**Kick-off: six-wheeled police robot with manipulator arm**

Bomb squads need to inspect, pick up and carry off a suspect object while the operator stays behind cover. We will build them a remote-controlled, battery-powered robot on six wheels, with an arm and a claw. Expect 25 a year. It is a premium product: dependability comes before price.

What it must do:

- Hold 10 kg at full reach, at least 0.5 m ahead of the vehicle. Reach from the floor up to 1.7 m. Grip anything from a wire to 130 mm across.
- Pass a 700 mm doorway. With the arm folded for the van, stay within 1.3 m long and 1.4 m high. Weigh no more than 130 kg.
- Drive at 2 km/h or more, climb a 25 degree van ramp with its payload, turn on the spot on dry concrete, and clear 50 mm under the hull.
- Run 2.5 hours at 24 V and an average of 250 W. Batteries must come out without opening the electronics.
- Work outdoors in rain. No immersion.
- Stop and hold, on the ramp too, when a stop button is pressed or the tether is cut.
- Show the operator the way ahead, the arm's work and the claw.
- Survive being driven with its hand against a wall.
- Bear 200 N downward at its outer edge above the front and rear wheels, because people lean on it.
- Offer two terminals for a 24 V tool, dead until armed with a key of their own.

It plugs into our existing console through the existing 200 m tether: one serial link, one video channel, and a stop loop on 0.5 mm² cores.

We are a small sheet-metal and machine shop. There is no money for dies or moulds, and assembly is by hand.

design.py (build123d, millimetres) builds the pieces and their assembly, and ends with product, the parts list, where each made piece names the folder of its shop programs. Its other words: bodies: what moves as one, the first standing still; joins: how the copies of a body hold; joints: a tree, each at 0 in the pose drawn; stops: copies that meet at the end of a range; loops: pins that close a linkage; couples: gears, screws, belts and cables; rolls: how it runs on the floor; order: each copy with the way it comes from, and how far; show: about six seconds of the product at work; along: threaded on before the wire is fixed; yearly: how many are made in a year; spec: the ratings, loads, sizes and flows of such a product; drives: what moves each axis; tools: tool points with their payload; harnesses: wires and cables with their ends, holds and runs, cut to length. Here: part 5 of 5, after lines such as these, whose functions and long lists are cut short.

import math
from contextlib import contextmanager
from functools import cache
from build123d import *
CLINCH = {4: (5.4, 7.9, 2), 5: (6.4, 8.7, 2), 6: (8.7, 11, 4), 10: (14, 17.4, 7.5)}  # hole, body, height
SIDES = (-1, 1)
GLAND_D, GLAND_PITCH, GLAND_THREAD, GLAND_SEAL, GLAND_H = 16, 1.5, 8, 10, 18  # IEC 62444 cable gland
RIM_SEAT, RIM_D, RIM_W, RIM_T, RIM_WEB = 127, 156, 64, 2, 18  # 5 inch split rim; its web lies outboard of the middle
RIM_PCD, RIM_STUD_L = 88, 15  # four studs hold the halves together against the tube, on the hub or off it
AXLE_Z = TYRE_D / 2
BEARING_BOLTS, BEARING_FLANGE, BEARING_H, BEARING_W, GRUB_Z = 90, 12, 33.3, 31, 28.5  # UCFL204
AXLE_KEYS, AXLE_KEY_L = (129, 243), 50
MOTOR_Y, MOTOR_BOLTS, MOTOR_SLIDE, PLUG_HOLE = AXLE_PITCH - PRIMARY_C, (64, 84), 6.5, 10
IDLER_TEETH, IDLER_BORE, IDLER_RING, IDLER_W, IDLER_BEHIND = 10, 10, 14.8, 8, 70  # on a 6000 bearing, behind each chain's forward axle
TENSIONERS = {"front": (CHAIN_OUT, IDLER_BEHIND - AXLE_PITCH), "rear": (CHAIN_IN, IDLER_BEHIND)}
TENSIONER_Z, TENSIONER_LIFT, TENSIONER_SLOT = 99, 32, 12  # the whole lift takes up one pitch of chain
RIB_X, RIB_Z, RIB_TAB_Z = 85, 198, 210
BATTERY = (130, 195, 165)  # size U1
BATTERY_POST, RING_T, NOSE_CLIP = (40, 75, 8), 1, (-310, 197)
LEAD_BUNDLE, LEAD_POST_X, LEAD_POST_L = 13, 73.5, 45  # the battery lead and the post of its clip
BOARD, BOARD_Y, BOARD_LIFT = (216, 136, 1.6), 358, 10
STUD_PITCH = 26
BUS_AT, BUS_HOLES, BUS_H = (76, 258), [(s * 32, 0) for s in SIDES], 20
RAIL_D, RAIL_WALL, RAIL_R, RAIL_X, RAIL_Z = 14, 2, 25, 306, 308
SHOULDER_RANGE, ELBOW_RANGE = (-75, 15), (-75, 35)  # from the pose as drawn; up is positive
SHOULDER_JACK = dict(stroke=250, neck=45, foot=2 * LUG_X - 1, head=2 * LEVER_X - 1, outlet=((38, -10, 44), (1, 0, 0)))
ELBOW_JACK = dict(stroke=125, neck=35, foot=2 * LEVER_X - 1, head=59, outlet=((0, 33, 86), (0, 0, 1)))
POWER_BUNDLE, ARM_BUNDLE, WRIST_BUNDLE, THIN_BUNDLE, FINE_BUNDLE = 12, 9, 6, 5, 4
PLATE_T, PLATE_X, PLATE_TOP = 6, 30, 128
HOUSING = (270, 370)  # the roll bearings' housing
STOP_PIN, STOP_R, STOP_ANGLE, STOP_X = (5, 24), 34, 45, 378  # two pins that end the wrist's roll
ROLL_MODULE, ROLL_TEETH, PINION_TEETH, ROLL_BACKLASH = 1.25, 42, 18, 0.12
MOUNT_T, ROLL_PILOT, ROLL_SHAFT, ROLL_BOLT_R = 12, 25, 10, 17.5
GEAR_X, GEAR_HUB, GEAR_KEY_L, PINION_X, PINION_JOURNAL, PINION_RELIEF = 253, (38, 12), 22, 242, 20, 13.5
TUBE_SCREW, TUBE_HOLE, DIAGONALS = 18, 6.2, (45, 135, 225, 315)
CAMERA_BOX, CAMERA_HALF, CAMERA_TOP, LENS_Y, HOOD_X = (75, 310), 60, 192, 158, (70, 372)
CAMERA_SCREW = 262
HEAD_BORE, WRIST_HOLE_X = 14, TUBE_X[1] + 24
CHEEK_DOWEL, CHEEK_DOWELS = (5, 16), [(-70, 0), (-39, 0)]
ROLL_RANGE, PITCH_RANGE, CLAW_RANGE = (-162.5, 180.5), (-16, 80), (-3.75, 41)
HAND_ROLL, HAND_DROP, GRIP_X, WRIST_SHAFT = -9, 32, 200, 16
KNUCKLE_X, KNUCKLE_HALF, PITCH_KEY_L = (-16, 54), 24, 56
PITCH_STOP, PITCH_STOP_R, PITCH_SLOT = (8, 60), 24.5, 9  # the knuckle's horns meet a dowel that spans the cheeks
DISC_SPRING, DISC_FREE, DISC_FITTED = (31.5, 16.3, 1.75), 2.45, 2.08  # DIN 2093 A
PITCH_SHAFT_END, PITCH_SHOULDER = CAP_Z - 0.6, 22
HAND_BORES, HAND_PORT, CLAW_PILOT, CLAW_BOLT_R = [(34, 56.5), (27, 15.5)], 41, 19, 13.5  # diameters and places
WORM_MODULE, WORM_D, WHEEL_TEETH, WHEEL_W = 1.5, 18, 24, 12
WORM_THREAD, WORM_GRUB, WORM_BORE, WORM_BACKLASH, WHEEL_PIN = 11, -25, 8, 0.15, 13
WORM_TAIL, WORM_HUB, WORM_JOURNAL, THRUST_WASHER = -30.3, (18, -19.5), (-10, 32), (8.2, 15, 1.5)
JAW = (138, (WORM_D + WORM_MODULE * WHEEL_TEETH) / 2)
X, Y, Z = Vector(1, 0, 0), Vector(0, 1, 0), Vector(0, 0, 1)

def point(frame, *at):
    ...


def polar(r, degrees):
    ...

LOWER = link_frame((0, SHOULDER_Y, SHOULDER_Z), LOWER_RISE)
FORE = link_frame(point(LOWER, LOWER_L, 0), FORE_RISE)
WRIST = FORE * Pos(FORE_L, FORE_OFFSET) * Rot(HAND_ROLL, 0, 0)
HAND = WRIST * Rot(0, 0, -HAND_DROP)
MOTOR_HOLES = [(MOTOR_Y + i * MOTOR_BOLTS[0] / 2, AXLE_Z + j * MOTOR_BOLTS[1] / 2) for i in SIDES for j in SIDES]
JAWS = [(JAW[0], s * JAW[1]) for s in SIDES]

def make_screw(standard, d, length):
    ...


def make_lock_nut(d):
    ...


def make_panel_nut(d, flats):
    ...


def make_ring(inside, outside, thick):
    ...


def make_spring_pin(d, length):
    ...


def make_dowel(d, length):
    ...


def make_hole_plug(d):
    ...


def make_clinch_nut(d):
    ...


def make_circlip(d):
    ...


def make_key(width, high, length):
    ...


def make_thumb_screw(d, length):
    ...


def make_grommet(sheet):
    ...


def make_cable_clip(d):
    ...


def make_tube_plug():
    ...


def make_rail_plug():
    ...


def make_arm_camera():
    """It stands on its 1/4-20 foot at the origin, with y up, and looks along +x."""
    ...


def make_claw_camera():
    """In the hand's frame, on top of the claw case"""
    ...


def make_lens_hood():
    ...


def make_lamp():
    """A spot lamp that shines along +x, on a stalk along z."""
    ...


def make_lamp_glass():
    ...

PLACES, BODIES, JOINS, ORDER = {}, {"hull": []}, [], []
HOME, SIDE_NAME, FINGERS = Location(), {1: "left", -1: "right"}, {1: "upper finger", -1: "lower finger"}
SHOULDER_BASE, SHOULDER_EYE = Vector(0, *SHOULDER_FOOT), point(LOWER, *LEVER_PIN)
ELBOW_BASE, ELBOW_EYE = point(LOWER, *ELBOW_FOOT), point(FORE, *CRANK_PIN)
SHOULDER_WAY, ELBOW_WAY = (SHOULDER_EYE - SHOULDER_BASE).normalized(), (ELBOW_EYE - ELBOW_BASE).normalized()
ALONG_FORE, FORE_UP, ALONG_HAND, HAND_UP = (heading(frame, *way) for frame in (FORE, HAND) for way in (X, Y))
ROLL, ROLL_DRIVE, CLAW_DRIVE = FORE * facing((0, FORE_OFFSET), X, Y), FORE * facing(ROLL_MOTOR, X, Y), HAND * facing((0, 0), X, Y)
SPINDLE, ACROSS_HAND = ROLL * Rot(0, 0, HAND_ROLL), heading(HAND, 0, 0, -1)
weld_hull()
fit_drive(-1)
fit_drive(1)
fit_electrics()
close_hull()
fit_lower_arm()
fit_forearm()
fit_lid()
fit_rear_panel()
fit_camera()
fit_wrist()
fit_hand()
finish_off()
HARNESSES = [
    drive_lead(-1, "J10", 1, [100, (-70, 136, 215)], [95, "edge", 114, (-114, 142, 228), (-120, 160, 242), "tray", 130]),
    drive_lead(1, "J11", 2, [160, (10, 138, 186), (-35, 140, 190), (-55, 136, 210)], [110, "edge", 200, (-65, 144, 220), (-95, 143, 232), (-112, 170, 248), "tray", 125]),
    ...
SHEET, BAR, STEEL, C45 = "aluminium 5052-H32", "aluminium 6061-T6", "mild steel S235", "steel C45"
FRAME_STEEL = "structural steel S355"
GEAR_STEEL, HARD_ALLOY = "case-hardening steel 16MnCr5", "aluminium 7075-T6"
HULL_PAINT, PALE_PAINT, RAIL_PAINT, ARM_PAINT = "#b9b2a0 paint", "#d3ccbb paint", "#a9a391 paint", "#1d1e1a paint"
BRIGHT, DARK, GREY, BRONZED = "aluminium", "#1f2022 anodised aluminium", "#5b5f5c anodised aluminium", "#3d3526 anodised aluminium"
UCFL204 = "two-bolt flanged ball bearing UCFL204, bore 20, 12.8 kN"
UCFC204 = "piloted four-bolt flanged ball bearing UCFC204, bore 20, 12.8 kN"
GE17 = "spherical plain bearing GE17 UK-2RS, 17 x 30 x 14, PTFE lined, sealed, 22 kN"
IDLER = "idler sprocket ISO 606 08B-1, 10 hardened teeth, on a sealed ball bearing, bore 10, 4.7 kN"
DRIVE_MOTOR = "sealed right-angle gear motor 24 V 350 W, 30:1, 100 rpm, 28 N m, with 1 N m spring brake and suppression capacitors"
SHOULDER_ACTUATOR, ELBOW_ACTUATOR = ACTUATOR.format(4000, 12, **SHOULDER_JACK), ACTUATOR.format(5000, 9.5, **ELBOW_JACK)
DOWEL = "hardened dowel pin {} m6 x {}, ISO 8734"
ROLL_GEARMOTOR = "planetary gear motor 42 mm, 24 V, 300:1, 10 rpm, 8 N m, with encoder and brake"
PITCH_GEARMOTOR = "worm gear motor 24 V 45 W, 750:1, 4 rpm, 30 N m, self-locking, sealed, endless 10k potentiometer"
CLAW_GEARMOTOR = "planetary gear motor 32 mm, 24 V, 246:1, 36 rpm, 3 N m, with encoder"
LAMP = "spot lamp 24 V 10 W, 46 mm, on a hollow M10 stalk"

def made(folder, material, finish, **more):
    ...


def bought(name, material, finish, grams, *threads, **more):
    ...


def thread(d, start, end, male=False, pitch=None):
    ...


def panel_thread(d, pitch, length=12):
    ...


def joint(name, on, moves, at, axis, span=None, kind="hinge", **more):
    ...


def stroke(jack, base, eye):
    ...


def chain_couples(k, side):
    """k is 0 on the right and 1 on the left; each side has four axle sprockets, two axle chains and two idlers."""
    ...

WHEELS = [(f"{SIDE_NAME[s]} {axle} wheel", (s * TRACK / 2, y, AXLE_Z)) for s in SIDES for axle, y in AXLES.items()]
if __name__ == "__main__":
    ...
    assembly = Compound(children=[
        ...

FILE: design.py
        *[at * make_panel_nut(10, 14) for at in PLACES["Panel nut M10"]],  # Panel nut M10
        *[at * make_panel_nut(12, 16) for at in PLACES["Panel nut M12"]],  # Panel nut M12
        *[at * make_panel_nut(GLAND_D, 20) for at in PLACES["Panel nut M16"]],  # Panel nut M16
        *[at * make_panel_nut(20, 25) for at in PLACES["Panel nut M20"]],  # Panel nut M20
        *[at * make_panel_nut(22, 27) for at in PLACES["Panel nut M22"]],  # Panel nut M22
        *[at * make_grommet(2) for at in PLACES["Camera grommet"]],  # Camera grommet
        *[at * make_cable_clip(ARM_BUNDLE) for at in PLACES["Cable clip"]],  # Cable clip
        *[at * make_cable_clip(THIN_BUNDLE) for at in PLACES["Small cable clip"]],  # Small cable clip
        *[at * make_cable_clip(WRIST_BUNDLE) for at in PLACES["Wrist cable clip"]],  # Wrist cable clip
        *[at * make_cable_clip(FINE_BUNDLE) for at in PLACES["Hand cable clip"]],  # Hand cable clip
        *[at * make_tube_plug() for at in PLACES["Tube plug"]],  # Tube plug
        *[at * make_rail_plug() for at in PLACES["Rail plug"]],  # Rail plug
        *[at * make_hole_plug(PLUG_HOLE) for at in PLACES["Hole plug"]],  # Hole plug
        *[at * make_hole_plug(HEAD_BORE) for at in PLACES["Head plug"]],  # Head plug
        *[at * make_arm_camera() for at in PLACES["Arm camera"]],  # Arm camera
        *[at * make_claw_camera() for at in PLACES["Claw camera"]],  # Claw camera
        *[at * make_lens_hood() for at in PLACES["Lens hood"]],  # Lens hood
        *[at * make_screw("UNC", 6.35, 9.5) for at in PLACES["Camera screw"]],  # Camera screw
        *[at * make_lamp() for at in PLACES["Lamp"]],  # Lamp
        *[at * make_lamp_glass() for at in PLACES["Lamp glass"]],  # Lamp glass
        *[at * make_key(6, 6, AXLE_KEY_L) for at in PLACES["Axle key"]],  # Axle key
        *[at * make_key(8, 7, GEAR_KEY_L) for at in PLACES["Roll gear key"]],  # Roll gear key
        *[at * make_key(5, 5, PITCH_KEY_L) for at in PLACES["Pitch key"]],  # Pitch key
        *[at * make_circlip(IDLER_BORE) for at in PLACES["Circlip 10"]],  # Circlip 10
        *[at * make_circlip(12) for at in PLACES["Circlip 12"]],  # Circlip 12
        *[at * make_circlip(25) for at in PLACES["Circlip 25"]],  # Circlip 25
        *[at * make_dowel(*PITCH_STOP) for at in PLACES["Pitch stop pin"]],  # Pitch stop pin
        *[at * make_dowel(*CHEEK_DOWEL) for at in PLACES["Cheek dowel"]],  # Cheek dowel
        *[at * make_spring_pin(*STOP_PIN) for at in PLACES["Roll stop pin"]],  # Roll stop pin

        *[at * make_spring_pin(4, 20) for at in PLACES["Wheel cross pin"]],  # Wheel cross pin
        *[at * make_spring_pin(3, 10) for at in PLACES["Cover dowel"]],  # Cover dowel
        *[at * make_ring(3, 4.2, BOARD_LIFT) for at in PLACES["Board standoff"]],  # Board standoff
        *[at * make_ring(17, 30, 3) for at in PLACES["Axle washer"]],  # Axle washer
        *[at * make_ring(5.3, 15, 1.2) for at in PLACES["Jaw washer"]],  # Jaw washer
        *[at * make_ring(6.4, 18, 1.6) for at in PLACES["Motor washer"]],  # Motor washer
        *[at * make_thumb_screw(4, 8) for at in PLACES["Thumb screw M4x8"]],  # Thumb screw M4x8
        *[at * make_thumb_screw(6, 12) for at in PLACES["Thumb screw M6x12"]],  # Thumb screw M6x12
        *[at * make_screw("ISO7380", 4, 8) for at in PLACES["Button screw M4x8"]],  # Button screw M4x8
        *[at * make_screw("ISO7380", 4, 12) for at in PLACES["Button screw M4x12"]],  # Button screw M4x12
        *[at * make_screw("ISO7380", 5, 10) for at in PLACES["Button screw M5x10"]],  # Button screw M5x10
        *[at * make_screw("ISO7380", 5, 12) for at in PLACES["Button screw M5x12"]],  # Button screw M5x12
        *[at * make_screw("ISO7380", 5, 16) for at in PLACES["Button screw M5x16"]],  # Button screw M5x16
        *[at * make_screw("ISO7380", 5, 8) for at in PLACES["Button screw M5x8"]],  # Button screw M5x8
        *[at * make_screw("ISO7380", 6, 10) for at in PLACES["Button screw M6x10"]],  # Button screw M6x10
        *[at * make_screw("ISO7380", 6, 12) for at in PLACES["Button screw M6x12"]],  # Button screw M6x12
        *[at * make_screw("ISO7380", 6, 16) for at in PLACES["Button screw M6x16"]],  # Button screw M6x16
        *[at * make_screw("ISO7380", 6, 20) for at in PLACES["Button screw M6x20"]],  # Button screw M6x20
        *[at * make_screw("ISO4762", 3, 8) for at in PLACES["Cap screw M3x8"]],  # Cap screw M3x8
        *[at * make_screw("ISO4762", 4, 10) for at in PLACES["Cap screw M4x10"]],  # Cap screw M4x10
        *[at * make_screw("ISO4762", 4, 12) for at in PLACES["Cap screw M4x12"]],  # Cap screw M4x12
        *[at * make_screw("ISO4762", 4, 16) for at in PLACES["Cap screw M4x16"]],  # Cap screw M4x16
        *[at * make_screw("ISO4762", 4, 20) for at in PLACES["Cap screw M4x20"]],  # Cap screw M4x20
        *[at * make_screw("ISO4762", 5, 35) for at in PLACES["Cap screw M5x35"]],  # Cap screw M5x35
        *[at * make_screw("ISO4762", 5, 55) for at in PLACES["Cap screw M5x55"]],  # Cap screw M5x55
        *[at * make_screw("ISO4762", 6, 16) for at in PLACES["Cap screw M6x16"]],  # Cap screw M6x16
        *[at * make_screw("ISO4762", 8, 16) for at in PLACES["Cap screw M8x16"]],  # Cap screw M8x16
        *[at * make_screw("ISO4762", 8, 75) for at in PLACES["Cap screw M8x75"]],  # Cap screw M8x75
        *[at * make_clinch_nut(4) for at in PLACES["Clinch nut M4"]],  # Clinch nut M4
        *[at * make_clinch_nut(5) for at in PLACES["Clinch nut M5"]],  # Clinch nut M5
        *[at * make_clinch_nut(6) for at in PLACES["Clinch nut M6"]],  # Clinch nut M6
        *[at * make_clinch_nut(10) for at in PLACES["Clinch nut M10"]],  # Clinch nut M10
        *[at * make_screw("ISO10642", 3, 10) for at in PLACES["Countersunk screw M3x10"]],  # Countersunk screw M3x10
        *[at * make_screw("ISO4017", 10, 25) for at in PLACES["Hexagon bolt M10x25"]],  # Hexagon bolt M10x25
        *[at * make_screw("ISO4017", 10, 20) for at in PLACES["Hexagon bolt M10x20"]],  # Hexagon bolt M10x20
        *[at * make_screw("ISO4762", 6, 12) for at in PLACES["Lid screw M6x12"]],  # Lid screw M6x12
        *[at * make_screw("ISO7380", 4, 16) for at in PLACES["Hatch screw M4x16"]],  # Hatch screw M4x16
        *[at * make_lock_nut(10) for at in PLACES["Lock nut M10"]],  # Lock nut M10
        *[at * make_lock_nut(16) for at in PLACES["Lock nut M16"]],  # Lock nut M16
        *[at * make_lock_nut(5) for at in PLACES["Lock nut M5"]],  # Lock nut M5
        *[at * make_lock_nut(6) for at in PLACES["Lock nut M6"]],  # Lock nut M6
        *[at * make_screw("ISO4026", 4, 4) for at in PLACES["Set screw M4x4"]],  # Set screw M4x4
        *[at * make_screw("ISO4026", 5, 6) for at in PLACES["Set screw M5x6"]],  # Set screw M5x6
        *[at * make_screw("ISO4026", 6, 10) for at in PLACES["Set screw M6x10"]],  # Set screw M6x10
        *[at * make_screw("ISO4026", 6, 5) for at in PLACES["Set screw M6x5"]],  # Set screw M6x5
        *[at * make_screw("ISO4026", 6, 6) for at in PLACES["Set screw M6x6"]],  # Set screw M6x6
    ])

product = {
    "name": "Six-wheeled police robot with manipulator arm and gripper",
    "yearly": 25,
    "pieces": {
        "Tub": made("tub", SHEET, HULL_PAINT),
        "Left rib": made("left_rib", SHEET, HULL_PAINT),
        "Right rib": made("right_rib", SHEET, HULL_PAINT),
        "Nose rib": made("nose_rib", SHEET, HULL_PAINT),
        "Nose bulkhead": made("nose_bulkhead", SHEET, HULL_PAINT),
        "Battery bulkhead": made("battery_bulkhead", SHEET, HULL_PAINT),
        "Battery strap": made("battery_strap", SHEET, BRIGHT),
        "Seal carrier": made("seal_carrier", SHEET, HULL_PAINT),
        "Pedestal leg": made("pedestal_leg", SHEET, HULL_PAINT),
        "Pedestal bar": made("pedestal_bar", BAR, HULL_PAINT),
        "Anchor bar": made("anchor_bar", BAR, HULL_PAINT),
        "Anchor lug": made("anchor_lug", SHEET, HULL_PAINT),
        "Deck": made("deck", SHEET, HULL_PAINT),
        "Upper box": made("upper_box", SHEET, HULL_PAINT),
        "Box front": made("box_front", SHEET, HULL_PAINT),
        "Lid": made("lid", SHEET, HULL_PAINT),
        "Rear panel": made("rear_panel", SHEET, HULL_PAINT),
        "Front cover": made("front_cover", SHEET, PALE_PAINT),
        "Cover side": made("cover_side", SHEET, PALE_PAINT),
        "Electronics tray": made("electronics_tray", SHEET, BRIGHT),
        "Post bracket": made("post_bracket", SHEET, HULL_PAINT),
        "Post panel": made("post_panel", "phenolic laminate", "#6a4522 plastic"),
        "Front rail": made("front_rail", FRAME_STEEL, RAIL_PAINT),
        "Rear rail": made("rear_rail", FRAME_STEEL, RAIL_PAINT),
        "Control board": made("control_board", "FR4", "green"),
        "Axle": made("axle", C45, "zinc steel"),
        "Wheel hub": made("wheel_hub", C45, "blackened steel"),
        "Front tensioner": made("front_tensioner", C45, "zinc steel"),
        "Rear tensioner": made("rear_tensioner", C45, "zinc steel"),
        "Pivot block": made("pivot_block", BAR, HULL_PAINT),
        "Upright": made("upright", FRAME_STEEL, PALE_PAINT),
        "Cross bar": made("cross_bar", FRAME_STEEL, PALE_PAINT),
        "Trunnion": made("trunnion", FRAME_STEEL, PALE_PAINT),
        "Elbow boss": made("elbow_boss", STEEL, PALE_PAINT),
        "Shoulder lever": made("shoulder_lever", FRAME_STEEL, PALE_PAINT),
        "Anchor pin": made("anchor_pin", C45, "zinc steel"),
        "Lever pin": made("lever_pin", C45, "zinc steel"),
        "Crank pin": made("crank_pin", C45, "zinc steel"),
        "Elbow pin": made("elbow_pin", C45, "zinc steel"),
        "Elbow hub": made("elbow_hub", BAR, ARM_PAINT),
        "Elbow plate": made("elbow_plate", SHEET, ARM_PAINT),
        "Elbow strap": made("elbow_strap", SHEET, BRIGHT),
        "Roll housing": made("roll_housing", BAR, DARK),
        "Roll motor plate": made("roll_motor_plate", BAR, DARK),
        "Camera bearer": made("camera_bearer", BAR, DARK),
        "Belly plate": made("belly_plate", SHEET, ARM_PAINT),
        "Roll spindle": made("roll_spindle", HARD_ALLOY, BRONZED),
        "Roll gear": made("roll_gear", GEAR_STEEL, "blackened steel"),
        "Roll pinion": made("roll_pinion", GEAR_STEEL, "blackened steel"),
        "Forearm tube": made("forearm_tube", BAR, BRONZED),
        "Wrist head": made("wrist_head", BAR, BRONZED),
        "Wrist cheek": made("wrist_cheek", SHEET, GREY),
        "Motor cheek": made("motor_cheek", SHEET, GREY),
        "Camera box": made("camera_box", SHEET, ARM_PAINT),
        "Camera hood": made("camera_hood", SHEET, PALE_PAINT),
        "Hand housing": made("hand_housing", BAR, BRONZED),
        "Claw motor disc": made("claw_motor_disc", BAR, BRONZED),
        "Claw case": made("claw_case", BAR, BRONZED),
        "Claw cover": made("claw_cover", BAR, BRONZED),
        "Clutch cone": made("clutch_cone", C45, "blackened steel"),
        "Clutch cap": made("clutch_cap", C45, "grey steel"),
        "Jaw shaft": made("jaw_shaft", C45, "zinc steel"),
        "Finger plate": made("finger_plate", HARD_ALLOY, DARK),
        "Finger tip": made("finger_tip", SHEET, BRIGHT),
        "Finger spacer": made("finger_spacer", BAR, DARK),
        "Rail foot": made("rail_foot", FRAME_STEEL, RAIL_PAINT),
        "Lamp plate": made("lamp_plate", SHEET, BRIGHT),
        "Camera tunnel": made("camera_tunnel", BAR, HULL_PAINT),
        "Tunnel plate": made("tunnel_plate", SHEET, HULL_PAINT),
        "Well side": made("well_side", SHEET, HULL_PAINT),
        "Well floor": made("well_floor", SHEET, HULL_PAINT),
        "Cover grip": made("cover_grip", SHEET, PALE_PAINT),
        "Single sprocket hub": made("single_sprocket_hub", FRAME_STEEL, "blackened steel"),
        "Twin sprocket hub": made("twin_sprocket_hub", FRAME_STEEL, "blackened steel"),
        "Wall doubler": made("wall_doubler", SHEET, HULL_PAINT),
        "Tensioner plate": made("tensioner_plate", SHEET, HULL_PAINT),
        "Lever bridge": made("lever_bridge", FRAME_STEEL, PALE_PAINT),
        "Stay": made("stay", FRAME_STEEL, PALE_PAINT),
        "Roll spacer": made("roll_spacer", STEEL, "blackened steel"),
        "Finger stop": made("finger_stop", C45, "blackened steel"),
        "Jaw bar": made("jaw_bar", C45, "zinc steel"),
        "Splash wall": made("splash_wall", SHEET, HULL_PAINT),
        "Drain pipe": made("drain_pipe", BAR, HULL_PAINT),
        "Lid gasket": made("lid_gasket", "foam", "black rubber"),
        "Panel gasket": made("panel_gasket", "foam", "black rubber"),
        "Worm journal": made("worm_journal", C45, "blackened steel"),
        "Practice pipe": bought("inert training dummy, 60 x 270", "aluminium", "zinc steel", 2200, prop=True),
        "Tyre": bought("pneumatic tyre 4.10/3.50-5 with inner tube, 290 x 90, 150 kg", "rubber", "#26231d rubber", 1100),
        "Inner tube": bought("pneumatic tyre 4.10/3.50-5 with inner tube, 290 x 90, 150 kg", "butyl rubber", "black rubber", 210, flexible=True),
        "Outer rim half": bought("pressed steel split rim 2.50-5, outer half", "steel", "#ece6d6 paint", 340),
        "Inner rim half": bought("pressed steel split rim 2.50-5, inner half", "steel", "#ece6d6 paint", 560),
        "Rim stud": bought("high-strength self-clinching stud M6 x 15", "steel", "#ece6d6 paint", 3.8, thread(6, (0, 0, -RIM_T), (0, 0, -RIM_STUD_L), True)),
        "Axle bearing": bought(UCFL204, "cast iron", "black paint", 388),
        "Axle bearing inner ring": bought(UCFL204, "bearing steel 100Cr6", "bright steel", 72, thread(6, (14.1, 0, GRUB_Z), (10, 0, GRUB_Z))),
        "Outer bearing": bought(UCFC204, "cast iron", "black paint", 620),
        "Outer bearing inner ring": bought(UCFC204, "bearing steel 100Cr6", "bright steel", 72, thread(6, (14.1, 0, GRUB_Z), (10, 0, GRUB_Z))),
        "Axle seal": bought("lip seal DIN 3760, 30 x 42 x 7, NBR", "rubber", "black rubber", 11),
        "Motor sprocket": bought("hub sprocket ISO 606 08B-1, 11 teeth, bored 17, keyway 5, set screw", C45, "steel", 140, thread(6, (16, 0, -14), (10.8, 0, -14))),
        "Driven sprocket": bought("weldable plate sprocket ISO 606 08B-1, 22 teeth, bored 36", FRAME_STEEL, "steel", 275),
        "Axle sprocket": bought("weldable plate sprocket ISO 606 08B-1, 15 teeth, bored 36", FRAME_STEEL, "steel", 90),
        "Primary chain": bought("roller chain 08B-1, simplex, 32 pitches", "steel", "grey steel", 284),
        "Axle chain": bought("roller chain 08B-1, simplex, 67 pitches with an offset link", "steel", "grey steel", 595),
        "Idler sprocket": bought(IDLER, C45, "steel", 55),
        "Idler inner ring": bought(IDLER, "bearing steel 100Cr6", "bright steel", 6),
        "Left drive motor": bought(DRIVE_MOTOR, "aluminium and steel", "black paint", 5000,
                                   *[thread(6, (0, y - MOTOR_Y, z - AXLE_Z), (-14, y - MOTOR_Y, z - AXLE_Z)) for y, z in MOTOR_HOLES]),
        "Right drive motor": bought(DRIVE_MOTOR, "aluminium and steel", "black paint", 5000,
                                    *[thread(6, (0, y - MOTOR_Y, z - AXLE_Z), (14, y - MOTOR_Y, z - AXLE_Z)) for y, z in MOTOR_HOLES]),
        "Drive motor shaft": bought(DRIVE_MOTOR, C45, "steel", 200),
        "Shoulder actuator": bought(SHOULDER_ACTUATOR, "aluminium and steel", PALE_PAINT, 2400),
        "Shoulder actuator rod": bought(SHOULDER_ACTUATOR, "stainless steel", "chrome", 700),
        "Elbow actuator": bought(ELBOW_ACTUATOR, "aluminium and steel", PALE_PAINT, 2050),
        "Elbow actuator rod": bought(ELBOW_ACTUATOR, "stainless steel", "blackened steel", 480),
        "Roll motor": bought(ROLL_GEARMOTOR, "steel", "black paint", 780, *[thread(4, (*polar(ROLL_BOLT_R, a), 0), (*polar(ROLL_BOLT_R, a), -10)) for a in DIAGONALS]),
        "Roll motor shaft": bought(ROLL_GEARMOTOR, "steel", "steel", 35),
        "Pitch motor": bought(PITCH_GEARMOTOR, "aluminium and steel", ARM_PAINT, 1450),
        "Pitch motor shaft": bought(PITCH_GEARMOTOR, C45, "steel", 150, thread(6, (0, 0, PITCH_SHAFT_END), (0, 0, PITCH_SHAFT_END - 16))),
        "Claw motor": bought(CLAW_GEARMOTOR, "steel", "steel", 310, *[thread(3, (*polar(CLAW_BOLT_R, a), 0), (*polar(CLAW_BOLT_R, a), -6)) for a in DIAGONALS]),
        "Claw motor shaft": bought(CLAW_GEARMOTOR, "steel", "steel", 12),
        "Roll bearing outer ring": {"bought": "BEARING 6005"},  # ordered sealed, as 6005-2RS
        "Roll bearing inner ring": {"bought": "BEARING 6005"},
        "Worm": bought("stock worm, module 1.5, single start, right hand, bore 8, case hardened and ground", GEAR_STEEL, "bright steel", 55,
                       thread(5, (WORM_HUB[0] / 2, 0, WORM_GRUB), (WORM_BORE / 2, 0, WORM_GRUB))),
        "Worm wheel": bought("stock throated worm wheel, module 1.5, 24 teeth, bore 12, cross-drilled", "aluminium bronze", "bronze", 125),
        "Pivot bush": bought("flanged sintered bush 20 x 26 x 20, flange 32 x 3", "sintered bronze", "bronze", 35),
        "Shoulder bearing": bought(GE17, "bearing steel 100Cr6", "blackened steel", 20),
        "Shoulder bearing inner ring": bought(GE17, "bearing steel 100Cr6", "chrome", 21),
        "Disc spring": bought("disc spring DIN 2093 A {} x {} x {}, free height {}".format(*DISC_SPRING, DISC_FREE), "spring steel", "grey steel", 7.8),
        "Wrist bush": bought("flanged sintered bush 25 x 32 x 10, flange 39 x 3", "sintered bronze", "bronze", 29),
        "Pinion bush": bought("sintered bush 18 x 22 x 18", "sintered bronze", "bronze", 15),
        "Jaw bush": bought("flanged sintered bush 12 x 18 x 8, flange 24 x 3", "sintered bronze", "bronze", 12),
        "Worm bush": bought("flanged sintered bush 8 x 12 x 8, flange 16 x 2", "sintered bronze", "bronze", 5),
        "Battery": bought("sealed lead-acid battery 12 V 35 Ah, size U1, with carrying handle", "lead and ABS", "black plastic", 10500,
                          *[thread(6, (BATTERY_POST[0], s * BATTERY_POST[1], BATTERY[2] + 8), (BATTERY_POST[0], s * BATTERY_POST[1], BATTERY[2] + 18), True) for s in SIDES]),
        "Battery mat": bought("self-adhesive rubber sheet 250 x 185 x 5", "rubber EPDM", "black rubber", 280),
        "Strap pad": bought("self-adhesive EPDM foam strip 30 x 8, 180 long", "foam", "black rubber", 7),
        "Thrust washer": bought("bronze thrust washer 8 x 15 x 1.5", "sintered bronze", "bronze", 1.3),
        "Clip post": bought("hexagon spacer M5 x 45, male and female", "steel", "zinc steel", 30,
                            thread(5, (0, 0, 0), (0, 0, -8), True), thread(5, (0, 0, LEAD_POST_L), (0, 0, LEAD_POST_L - 10))),
        "Large cable clip": bought("rubber-lined cable clip DIN 3016, 13 mm, for M5", "zinc steel", "black rubber", 8),
        "Main fuse": bought("battery terminal fuse 58 V 60 A", "ceramic and copper", "red plastic", 45,
                            thread(6, (0, 0, 0), (0, 0, 11)), thread(6, (0, 0, 20), (0, 0, 30), True)),
        "Speed controller": bought("two-channel motor speed controller 24 V 2 x 50 A, settable current limit, serial input, 24 V enable input", "aluminium", "black paint", 450),
        "Contactor": bought("main contactor 100 A, coil 24 V 0.3 A", "steel and PA6", "black plastic", 300,
                            *[thread(6, (s * STUD_PITCH / 2, 0, 48), (s * STUD_PITCH / 2, 0, 60), True) for s in SIDES]),
        "Minus bar": bought("insulated bus bar 48 V 100 A, two M6 studs", "brass and PA6", "black plastic", 45,
                            *[thread(6, (s * STUD_PITCH / 2, 0, BUS_H), (s * STUD_PITCH / 2, 0, BUS_H + 12), True) for s in SIDES]),
        **{f"{name} breaker": bought(f"sealed push-to-reset thermal circuit breaker 32 V {amps} A", "PA6", "black plastic", 25, thread(12, (0, 0, 0), (0, 0, 10), True, 1))
           for name, amps in (("Key", 8), ("Arm", 20))},
        "Rubber mount": bought("rubber buffer mount 15 x 15 M4, stud and tapped hole", "zinc steel", "black rubber", 8,
                               thread(4, (0, 0, 0), (0, 0, -10), True), thread(4, (0, 0, 15), (0, 0, 8))),  # rubber between two steel ends, drawn as one solid
        "Emergency stop button": bought("sealed emergency stop button 22 mm, twist release, 1 NC, 24 V 3 A", "PA6", "red plastic", 45, panel_thread(22, 1.5)),
        "Key switch": bought("sealed key switch 22 mm, on-off, 24 V 10 A", "zinc", "chrome", 70, panel_thread(22, 1.5)),
        "Arming switch": bought("sealed key switch 22 mm, on-off, key free only when off, 24 V 10 A", "zinc", "chrome", 70, panel_thread(22, 1.5)),
        "Tether eye": bought("eye bolt M8 x 20, 140 kg", "steel", "zinc steel", 55, thread(8, (0, 0, 0), (0, 0, -20), True)),
        "Tether socket": bought("circular panel socket 22 mm, 7 pins, 60 V 5 A", "brass", "chrome", 40, panel_thread(22, 1.5)),
        "Charging socket": bought("circular panel socket 22 mm, 2 pins, 60 V 10 A", "brass", "chrome", 40, panel_thread(22, 1.5)),
        "Ground camera": bought("sealed video camera 12 V 1 W, M20 body", "aluminium", "black paint", 45, panel_thread(20, 1.5)),
        "Binding post": bought("insulated binding post 4 mm, 60 V 15 A", "brass", "grey plastic", 12, panel_thread(8, 0.75)),
        "Arm socket": bought("circular panel socket 22 mm with leads, 30 pins, 60 V 4 A", "brass", "chrome", 45, panel_thread(22, 1.5),
                             thread(24, (0, 0, 16), (0, 0, 5), True, 1)),
        "Arm plug": bought("right-angle circular plug, 30 pins, 60 V 4 A", "zinc", "black paint", 70, thread(24, (0, 0, 6), (0, 0, 16), pitch=1)),
        "Cable bush": bought("rubber cord grip for a 13 mm hole, cable 5 mm", "rubber EPDM", "black rubber", 1),
        "Wrist cable bush": bought("split rubber cord grip for a 13 mm hole, cable 6 mm", "rubber EPDM", "black rubber", 1),
        "Large cable bush": bought("split rubber cord grip for a 22 mm hole, cable 12 mm", "rubber EPDM", "black rubber", 3),
        "Cable gland": bought("cable gland M16 x 1.5, IP68, cable 3 to 7 mm", "PA6", "black plastic", 6, panel_thread(GLAND_D, GLAND_PITCH, GLAND_THREAD)),
        "Gasket spacer": bought("spacer ring 6.4 x 12 x 2", "aluminium", BRIGHT, 0.4),
        "Panel nut M8": bought("panel nut M8 x 0.75", "steel", "zinc steel", 1.5, thread(8, (0, 0, 0), (0, 0, 4), pitch=0.75)),
        "Panel nut M10": bought("panel nut M10 x 1", "steel", "zinc steel", 2.4, thread(10, (0, 0, 0), (0, 0, 4), pitch=1)),
        "Panel nut M12": bought("panel nut M12 x 1", "steel", "zinc steel", 3.4, thread(12, (0, 0, 0), (0, 0, 4), pitch=1)),
        "Panel nut M16": bought("panel nut M16 x 1.5", "steel", "zinc steel", 4.5, thread(GLAND_D, (0, 0, 0), (0, 0, 4), pitch=GLAND_PITCH)),
        "Panel nut M20": bought("panel nut M20 x 1.5", "steel", "zinc steel", 7.5, thread(20, (0, 0, 0), (0, 0, 4), pitch=1.5)),
        "Panel nut M22": bought("panel nut M22 x 1.5", "steel", "zinc steel", 8.7, thread(22, (0, 0, 0), (0, 0, 4), pitch=1.5)),
        "Camera grommet": bought("rubber grommet 14 x 9 x 2", "rubber EPDM", "black rubber", 1),
        "Cable clip": bought("rubber-lined cable clip DIN 3016, 9 mm, for M5", "zinc steel", "black rubber", 6),  # band and lining are one solid
        "Small cable clip": bought("rubber-lined cable clip DIN 3016, 5 mm, for M5", "zinc steel", "black rubber", 4),
        "Wrist cable clip": bought("rubber-lined cable clip DIN 3016, 6 mm, for M5", "zinc steel", "black rubber", 5),
        "Hand cable clip": bought("rubber-lined cable clip DIN 3016, 4 mm, for M5", "zinc steel", "black rubber", 4),
        "Tube plug": bought("ribbed plug for square tube 30 x 3", "LDPE", "#d6d0c0 plastic", 5),
        "Rail plug": bought("ribbed plug for round tube 14 x 2", "LDPE", "#a9a391 plastic", 1.2),
        "Hole plug": bought("ribbed plug for a 10 mm hole", "LDPE", "#b9b2a0 plastic", 0.3),
        "Head plug": bought("ribbed plug for a 14 mm hole", "LDPE", "black plastic", 0.5),
        "Arm camera": bought("video camera 12 V 2 W with lens, 1/4-20 foot", "aluminium", "black paint", 180,
                             thread(6.35, (0, 0, 0), (0, 10, 0), pitch=1.27), thread(37, (CAMERA_BOX[1] + 1 - CAMERA_SCREW, LENS_Y - PLATE_TOP - 2, 0), (CAMERA_BOX[1] + 8 - CAMERA_SCREW, LENS_Y - PLATE_TOP - 2, 0), True, 0.75)),
        "Claw camera": bought("sealed miniature video camera 12 V 1 W, 120 degree lens, foot for two M4, M8 socket", "aluminium", "black paint", 40),
        "Lens hood": bought("screw-on lens hood M37 x 0.75", "aluminium", "white paint", 25, thread(37, (0, 0, 0), (0, 0, 7), pitch=0.75)),
        "Camera screw": bought("hexagon screw 1/4-20 x 3/8", "steel", "zinc steel", 5, thread(6.35, (0, 0, 0), (0, 0, -9.5), True, 1.27)),
        "Lamp": bought(LAMP, "aluminium", "black paint", 190, panel_thread(10, 1, 10)),
        "Lamp glass": bought(LAMP, "glass", "#e0d6b8 plastic", 20),
        "Axle key": bought("parallel key DIN6885 A 6 x 6 x 50", C45, "steel", 14),
        "Roll gear key": bought("parallel key DIN6885 A 8 x 7 x 22", C45, "steel", 9),
        "Pitch key": bought("parallel key DIN6885 A 5 x 5 x 56", C45, "steel", 11),
        "Circlip 10": bought("shaft circlip DIN 471 10 x 1, groove 9.6 x 1.1", "spring steel", "blackened steel", 0.4, flexible=True),
        "Circlip 12": bought("shaft circlip DIN 471 12 x 1, groove 11.5 x 1.1", "spring steel", "blackened steel", 0.5, flexible=True),
        "Circlip 25": bought("shaft circlip DIN 471 25 x 1.2, groove 23.9 x 1.3", "spring steel", "blackened steel", 2, flexible=True),
        "Pitch stop pin": bought(DOWEL.format(*PITCH_STOP), "bearing steel 100Cr6", "bright steel", 12.5),
        "Cheek dowel": bought(DOWEL.format(*CHEEK_DOWEL), "bearing steel 100Cr6", "bright steel", 2.4),
        "Roll stop pin": bought("heavy slotted spring pin 5 x 24", "spring steel", "blackened steel", 2.3),
        "Wheel cross pin": bought("heavy slotted spring pin 4 x 20", "spring steel", "blackened steel", 1.2),
        "Cover dowel": bought("heavy slotted spring pin 3 x 10", "spring steel", "blackened steel", 0.3),  # spring pins are drawn closed to the size of their holes
        "Board standoff": {"bought": "STANDOFF M3x10"},
        "Axle washer": {"bought": "ISO7089 M16"},
        "Jaw washer": bought("large washer ISO 7093 M5", "steel", "zinc steel", 1.5),
        "Motor washer": bought("large washer ISO 7093 M6", "steel", "zinc steel", 2.8),
        "Thumb screw M4x8": bought("knurled thumb screw DIN 464 M4 x 8, with locking patch", "steel", "blackened steel", 7, thread(4, (0, 0, 0), (0, 0, -8), True)),
        "Thumb screw M6x12": bought("knurled thumb screw DIN 464 M6 x 12", "steel", "blackened steel", 26, thread(6, (0, 0, 0), (0, 0, -12), True)),
        "Button screw M4x8": {"bought": "ISO7380 M4x8 thread lock"},
        "Button screw M4x12": {"bought": "ISO7380 M4x12 thread lock"},
        "Button screw M5x10": {"bought": "ISO7380 M5x10 thread lock"},
        "Button screw M5x12": {"bought": "ISO7380 M5x12 thread lock"},
        "Button screw M5x16": {"bought": "ISO7380 M5x16 thread lock"},
        "Button screw M5x8": {"bought": "ISO7380 M5x8 thread lock"},
        "Button screw M6x10": {"bought": "ISO7380 M6x10 thread lock"},
        "Button screw M6x12": {"bought": "ISO7380 M6x12 thread lock"},
        "Button screw M6x16": {"bought": "ISO7380 M6x16 thread lock"},
        "Button screw M6x20": {"bought": "ISO7380 M6x20 thread lock"},
        "Cap screw M3x8": {"bought": "ISO4762 M3x8 thread lock", "finish": "blackened steel"},
        "Cap screw M4x10": {"bought": "ISO4762 M4x10 thread lock", "finish": "blackened steel"},
        "Cap screw M4x12": {"bought": "ISO4762 M4x12 thread lock", "finish": "blackened steel"},
        "Cap screw M4x16": {"bought": "ISO4762 M4x16 thread lock", "finish": "blackened steel"},
        "Cap screw M4x20": {"bought": "ISO4762 M4x20 thread lock", "finish": "blackened steel"},
        "Cap screw M5x35": {"bought": "ISO4762 M5x35", "finish": "blackened steel"},
        "Cap screw M5x55": {"bought": "ISO4762 M5x55 thread lock", "finish": "blackened steel"},
        "Cap screw M6x16": {"bought": "ISO4762 M6x16 thread lock", "finish": "blackened steel"},
        "Cap screw M8x16": {"bought": "ISO4762 M8x16 thread lock", "finish": "blackened steel"},
        "Cap screw M8x75": {"bought": "ISO4762 M8x75 thread lock", "finish": "blackened steel"},
        "Clinch nut M4": {"bought": "CLINCH M4"},
        "Clinch nut M5": {"bought": "CLINCH M5"},
        "Clinch nut M6": {"bought": "CLINCH M6"},
        "Clinch nut M10": bought("self-clinching nut M10, for a 14 mm hole", "steel", "zinc steel", 10, thread(10, (0, 0, -0.9), (0, 0, CLINCH[10][2]))),
        "Countersunk screw M3x10": {"bought": "ISO10642 M3x10 thread lock"},
        "Hexagon bolt M10x25": {"bought": "ISO4017 M10x25 thread lock"},
        "Hexagon bolt M10x20": {"bought": "ISO4017 M10x20 thread lock"},
        "Lid screw M6x12": {"bought": "ISO4762 M6x12 thread lock", "finish": "blackened steel"},
        "Hatch screw M4x16": {"bought": "ISO7380 M4x16 thread lock", "finish": HULL_PAINT},
        "Lock nut M10": {"bought": "ISO7040 M10"},
        "Lock nut M16": {"bought": "ISO7040 M16", "finish": "blackened steel"},
        "Lock nut M5": {"bought": "ISO7040 M5"},
        "Lock nut M6": {"bought": "ISO7040 M6"},
        "Set screw M4x4": {"bought": "ISO4026 M4x4 thread lock"},
        "Set screw M5x6": {"bought": "ISO4026 M5x6 thread lock"},
        "Set screw M6x10": {"bought": "ISO4026 M6x10 thread lock"},
        "Set screw M6x5": {"bought": "ISO4026 M6x5 thread lock"},
        "Set screw M6x6": {"bought": "ISO4026 M6x6 thread lock"},
    },
    "bodies": BODIES,
    "joins": JOINS,
    "joints": [
        *[joint(name, "hull", name, at, X) for name, at in WHEELS],
        *[joint(f"{side} motor shaft", "hull", f"{side} motor shaft", (s * RIB_X, MOTOR_Y, AXLE_Z), X) for s, side in SIDE_NAME.items()],
        *[joint(f"{side} {name} idler", "hull", f"{side} {name} idler", (s * x, y, TENSIONER_Z), X) for s, side in SIDE_NAME.items() for name, (x, y) in TENSIONERS.items()],
        joint("shoulder", "hull", "lower arm", LOWER.position, -X, SHOULDER_RANGE),
        joint("shoulder actuator swing", "hull", "shoulder actuator", SHOULDER_BASE, X),
        joint("shoulder stroke", "shoulder actuator", "shoulder rod", SHOULDER_BASE, SHOULDER_WAY, stroke(SHOULDER_JACK, SHOULDER_BASE, SHOULDER_EYE), "slide"),
        joint("elbow", "lower arm", "forearm", FORE.position, -X, ELBOW_RANGE),
        joint("elbow actuator swing", "lower arm", "elbow actuator", ELBOW_BASE, X),
        joint("elbow stroke", "elbow actuator", "elbow rod", ELBOW_BASE, ELBOW_WAY, stroke(ELBOW_JACK, ELBOW_BASE, ELBOW_EYE), "slide"),
        joint("wrist roll", "forearm", "wrist", point(ROLL, 0, 0, HOUSING[1]), ALONG_FORE, ROLL_RANGE),
        joint("roll pinion", "forearm", "roll pinion", ROLL_DRIVE.position, ALONG_FORE),
        joint("wrist pitch", "wrist", "hand", WRIST.position, -ACROSS_HAND, PITCH_RANGE),
        joint("claw", "hand", "upper finger", point(HAND, *JAWS[1]), -ACROSS_HAND, CLAW_RANGE),
        joint("lower finger", "hand", "lower finger", point(HAND, *JAWS[0]), ACROSS_HAND, CLAW_RANGE),
        joint("worm", "hand", "worm", point(HAND, JAW[0], 0), ALONG_HAND),
        joint("pipe", "hand", "pipe", point(HAND, GRIP_X, 0), ALONG_HAND, (0, 150), "slide", loose=True, after={"claw": CLAW_RANGE[1]}),  # only gripped
    ],
    "stops": [*[{"joint": "wrist roll", "at": at, "between": ["Roll stop pin-1", "Roll stop pin-2"]} for at in ROLL_RANGE],
              *[{"joint": "wrist pitch", "at": at, "between": ["Hand housing-1", "Pitch stop pin-1"]} for at in PITCH_RANGE],
              {"joint": "claw", "at": CLAW_RANGE[0], "between": ["Jaw bar-2", "Jaw bar-1"]},
              {"joint": "claw", "at": CLAW_RANGE[1], "between": ["Finger plate-3", "Finger stop-1"]}],
    "loops": [{"between": ["shoulder rod", "lower arm"], "at": SHOULDER_EYE, "axis": X},
              {"between": ["elbow rod", "forearm"], "at": ELBOW_EYE, "axis": X}],
    "couples": [
        *chain_couples(0, "right"), *chain_couples(1, "left"),
        {"follows": "roll pinion", "drive": "wrist roll", "ratio": -ROLL_TEETH / PINION_TEETH, "between": ["Roll pinion-1", "Roll gear-1"]},
        {"follows": "worm", "drive": "claw", "ratio": -WHEEL_TEETH, "between": ["Worm-1", "Worm wheel-2"]},
        {"follows": "lower finger", "drive": "worm", "ratio": -1 / WHEEL_TEETH, "between": ["Worm wheel-1", "Worm-1"]},
    ],
    "rolls": {"along": (0, -1, 0), "wheels": [[name, f"Tyre-{k}"] for k, (name, _) in enumerate(WHEELS, 1)]},
    "drives": [
        # 28 N m at 18 A through the 11:22 chain, and 2.7 km/h; the peak is that of the 28 A limit. Turning on the spot asks 50 N m at a friction of 1.
        {"joint": "right rear wheel", "by": ["Right drive motor-1", "Drive motor shaft-1"], "rated": 53, "peak": 82, "speed": 300, "brake": True},
        {"joint": "left rear wheel", "by": ["Left drive motor-1", "Drive motor shaft-2"], "rated": 53, "peak": 82, "speed": 300, "brake": True},
        # The shoulder's 4000 N act on a lever of 90 as drawn, 50 when raised (200 N m against 120 of load) and 246 when stretched out
        # (985 against 300); the elbow's 5000 N are rated on its shortest lever, 42 of up to 74
        # The board cuts each bridge's current back by the pose, to the arm's weight and 14 kg, which spares the wrist's gearing.
        # Shoulder, elbow, wrist pitch and claw have no brake: their worms lock themselves
        {"joint": "shoulder", "by": ["Shoulder actuator-1", "Shoulder actuator rod-1"], "rated": 360, "peak": 360, "speed": 7, "brake": True},
        {"joint": "elbow", "by": ["Elbow actuator-1", "Elbow actuator rod-1"], "rated": 210, "peak": 210, "speed": 7.5, "brake": True},
        # The peaks of wrist and claw are those of the bridges' current limits: 1.6, 2.1 and 0.94 A.
        # What the wheels push through the hand slips the pitch clutch; the controller then finds its zero again against the stop pin.
        {"joint": "wrist roll", "by": ["Roll motor-1", "Roll motor shaft-1"], "rated": 18, "peak": 29, "speed": 25.7, "brake": True},
        {"joint": "wrist pitch", "by": ["Pitch motor-1", "Pitch motor shaft-1"], "rated": 30, "peak": 33, "speed": 24, "brake": True},
        {"joint": "claw", "by": ["Claw motor-1", "Claw motor shaft-1"], "rated": 25, "peak": 26, "speed": 9, "brake": True},  # 200 N from each finger
    ],
    "tools": [{"on": "Claw case-1", "at": point(HAND, GRIP_X, 0), "payload_kg": 10}],
    "harnesses": HARNESSES,
    "order": ORDER,
    "show": [
        {"move": {"roll": 400}, "seconds": 1.2},
        {"light": True, "move": {"shoulder": -55, "elbow": -25, "wrist pitch": 25}, "seconds": 1.8},
        {"move": {"claw": 30}, "seconds": 0.6},
        {"move": {"claw": 0}, "seconds": 0.6},
        {"move": {"shoulder": -20, "elbow": -15, "wrist pitch": 35, "wrist roll": 90}, "seconds": 1.4},
        {"move": {"shoulder": 0, "elbow": 0, "wrist pitch": 0, "wrist roll": 0, "roll": 0}, "seconds": 1.4},
    ],
    "spec": {"grams": 110000, "size": [626, 1070, 1650], "volts": 24, "watts": 250, "run_hours": 2.5, "use": "vehicle, outdoor",
             "loads": [{"on": "Claw case-1", "newtons": 100, "way": -Z, "at": point(HAND, GRIP_X, 0)},
                       {"on": "Front rail-1", "newtons": 200, "way": -Z, "at": (RAIL_X, -250, RAIL_Z)},
                       {"on": "Rear rail-1", "newtons": 200, "way": -Z, "at": (RAIL_X, 240, RAIL_Z)}]},
}
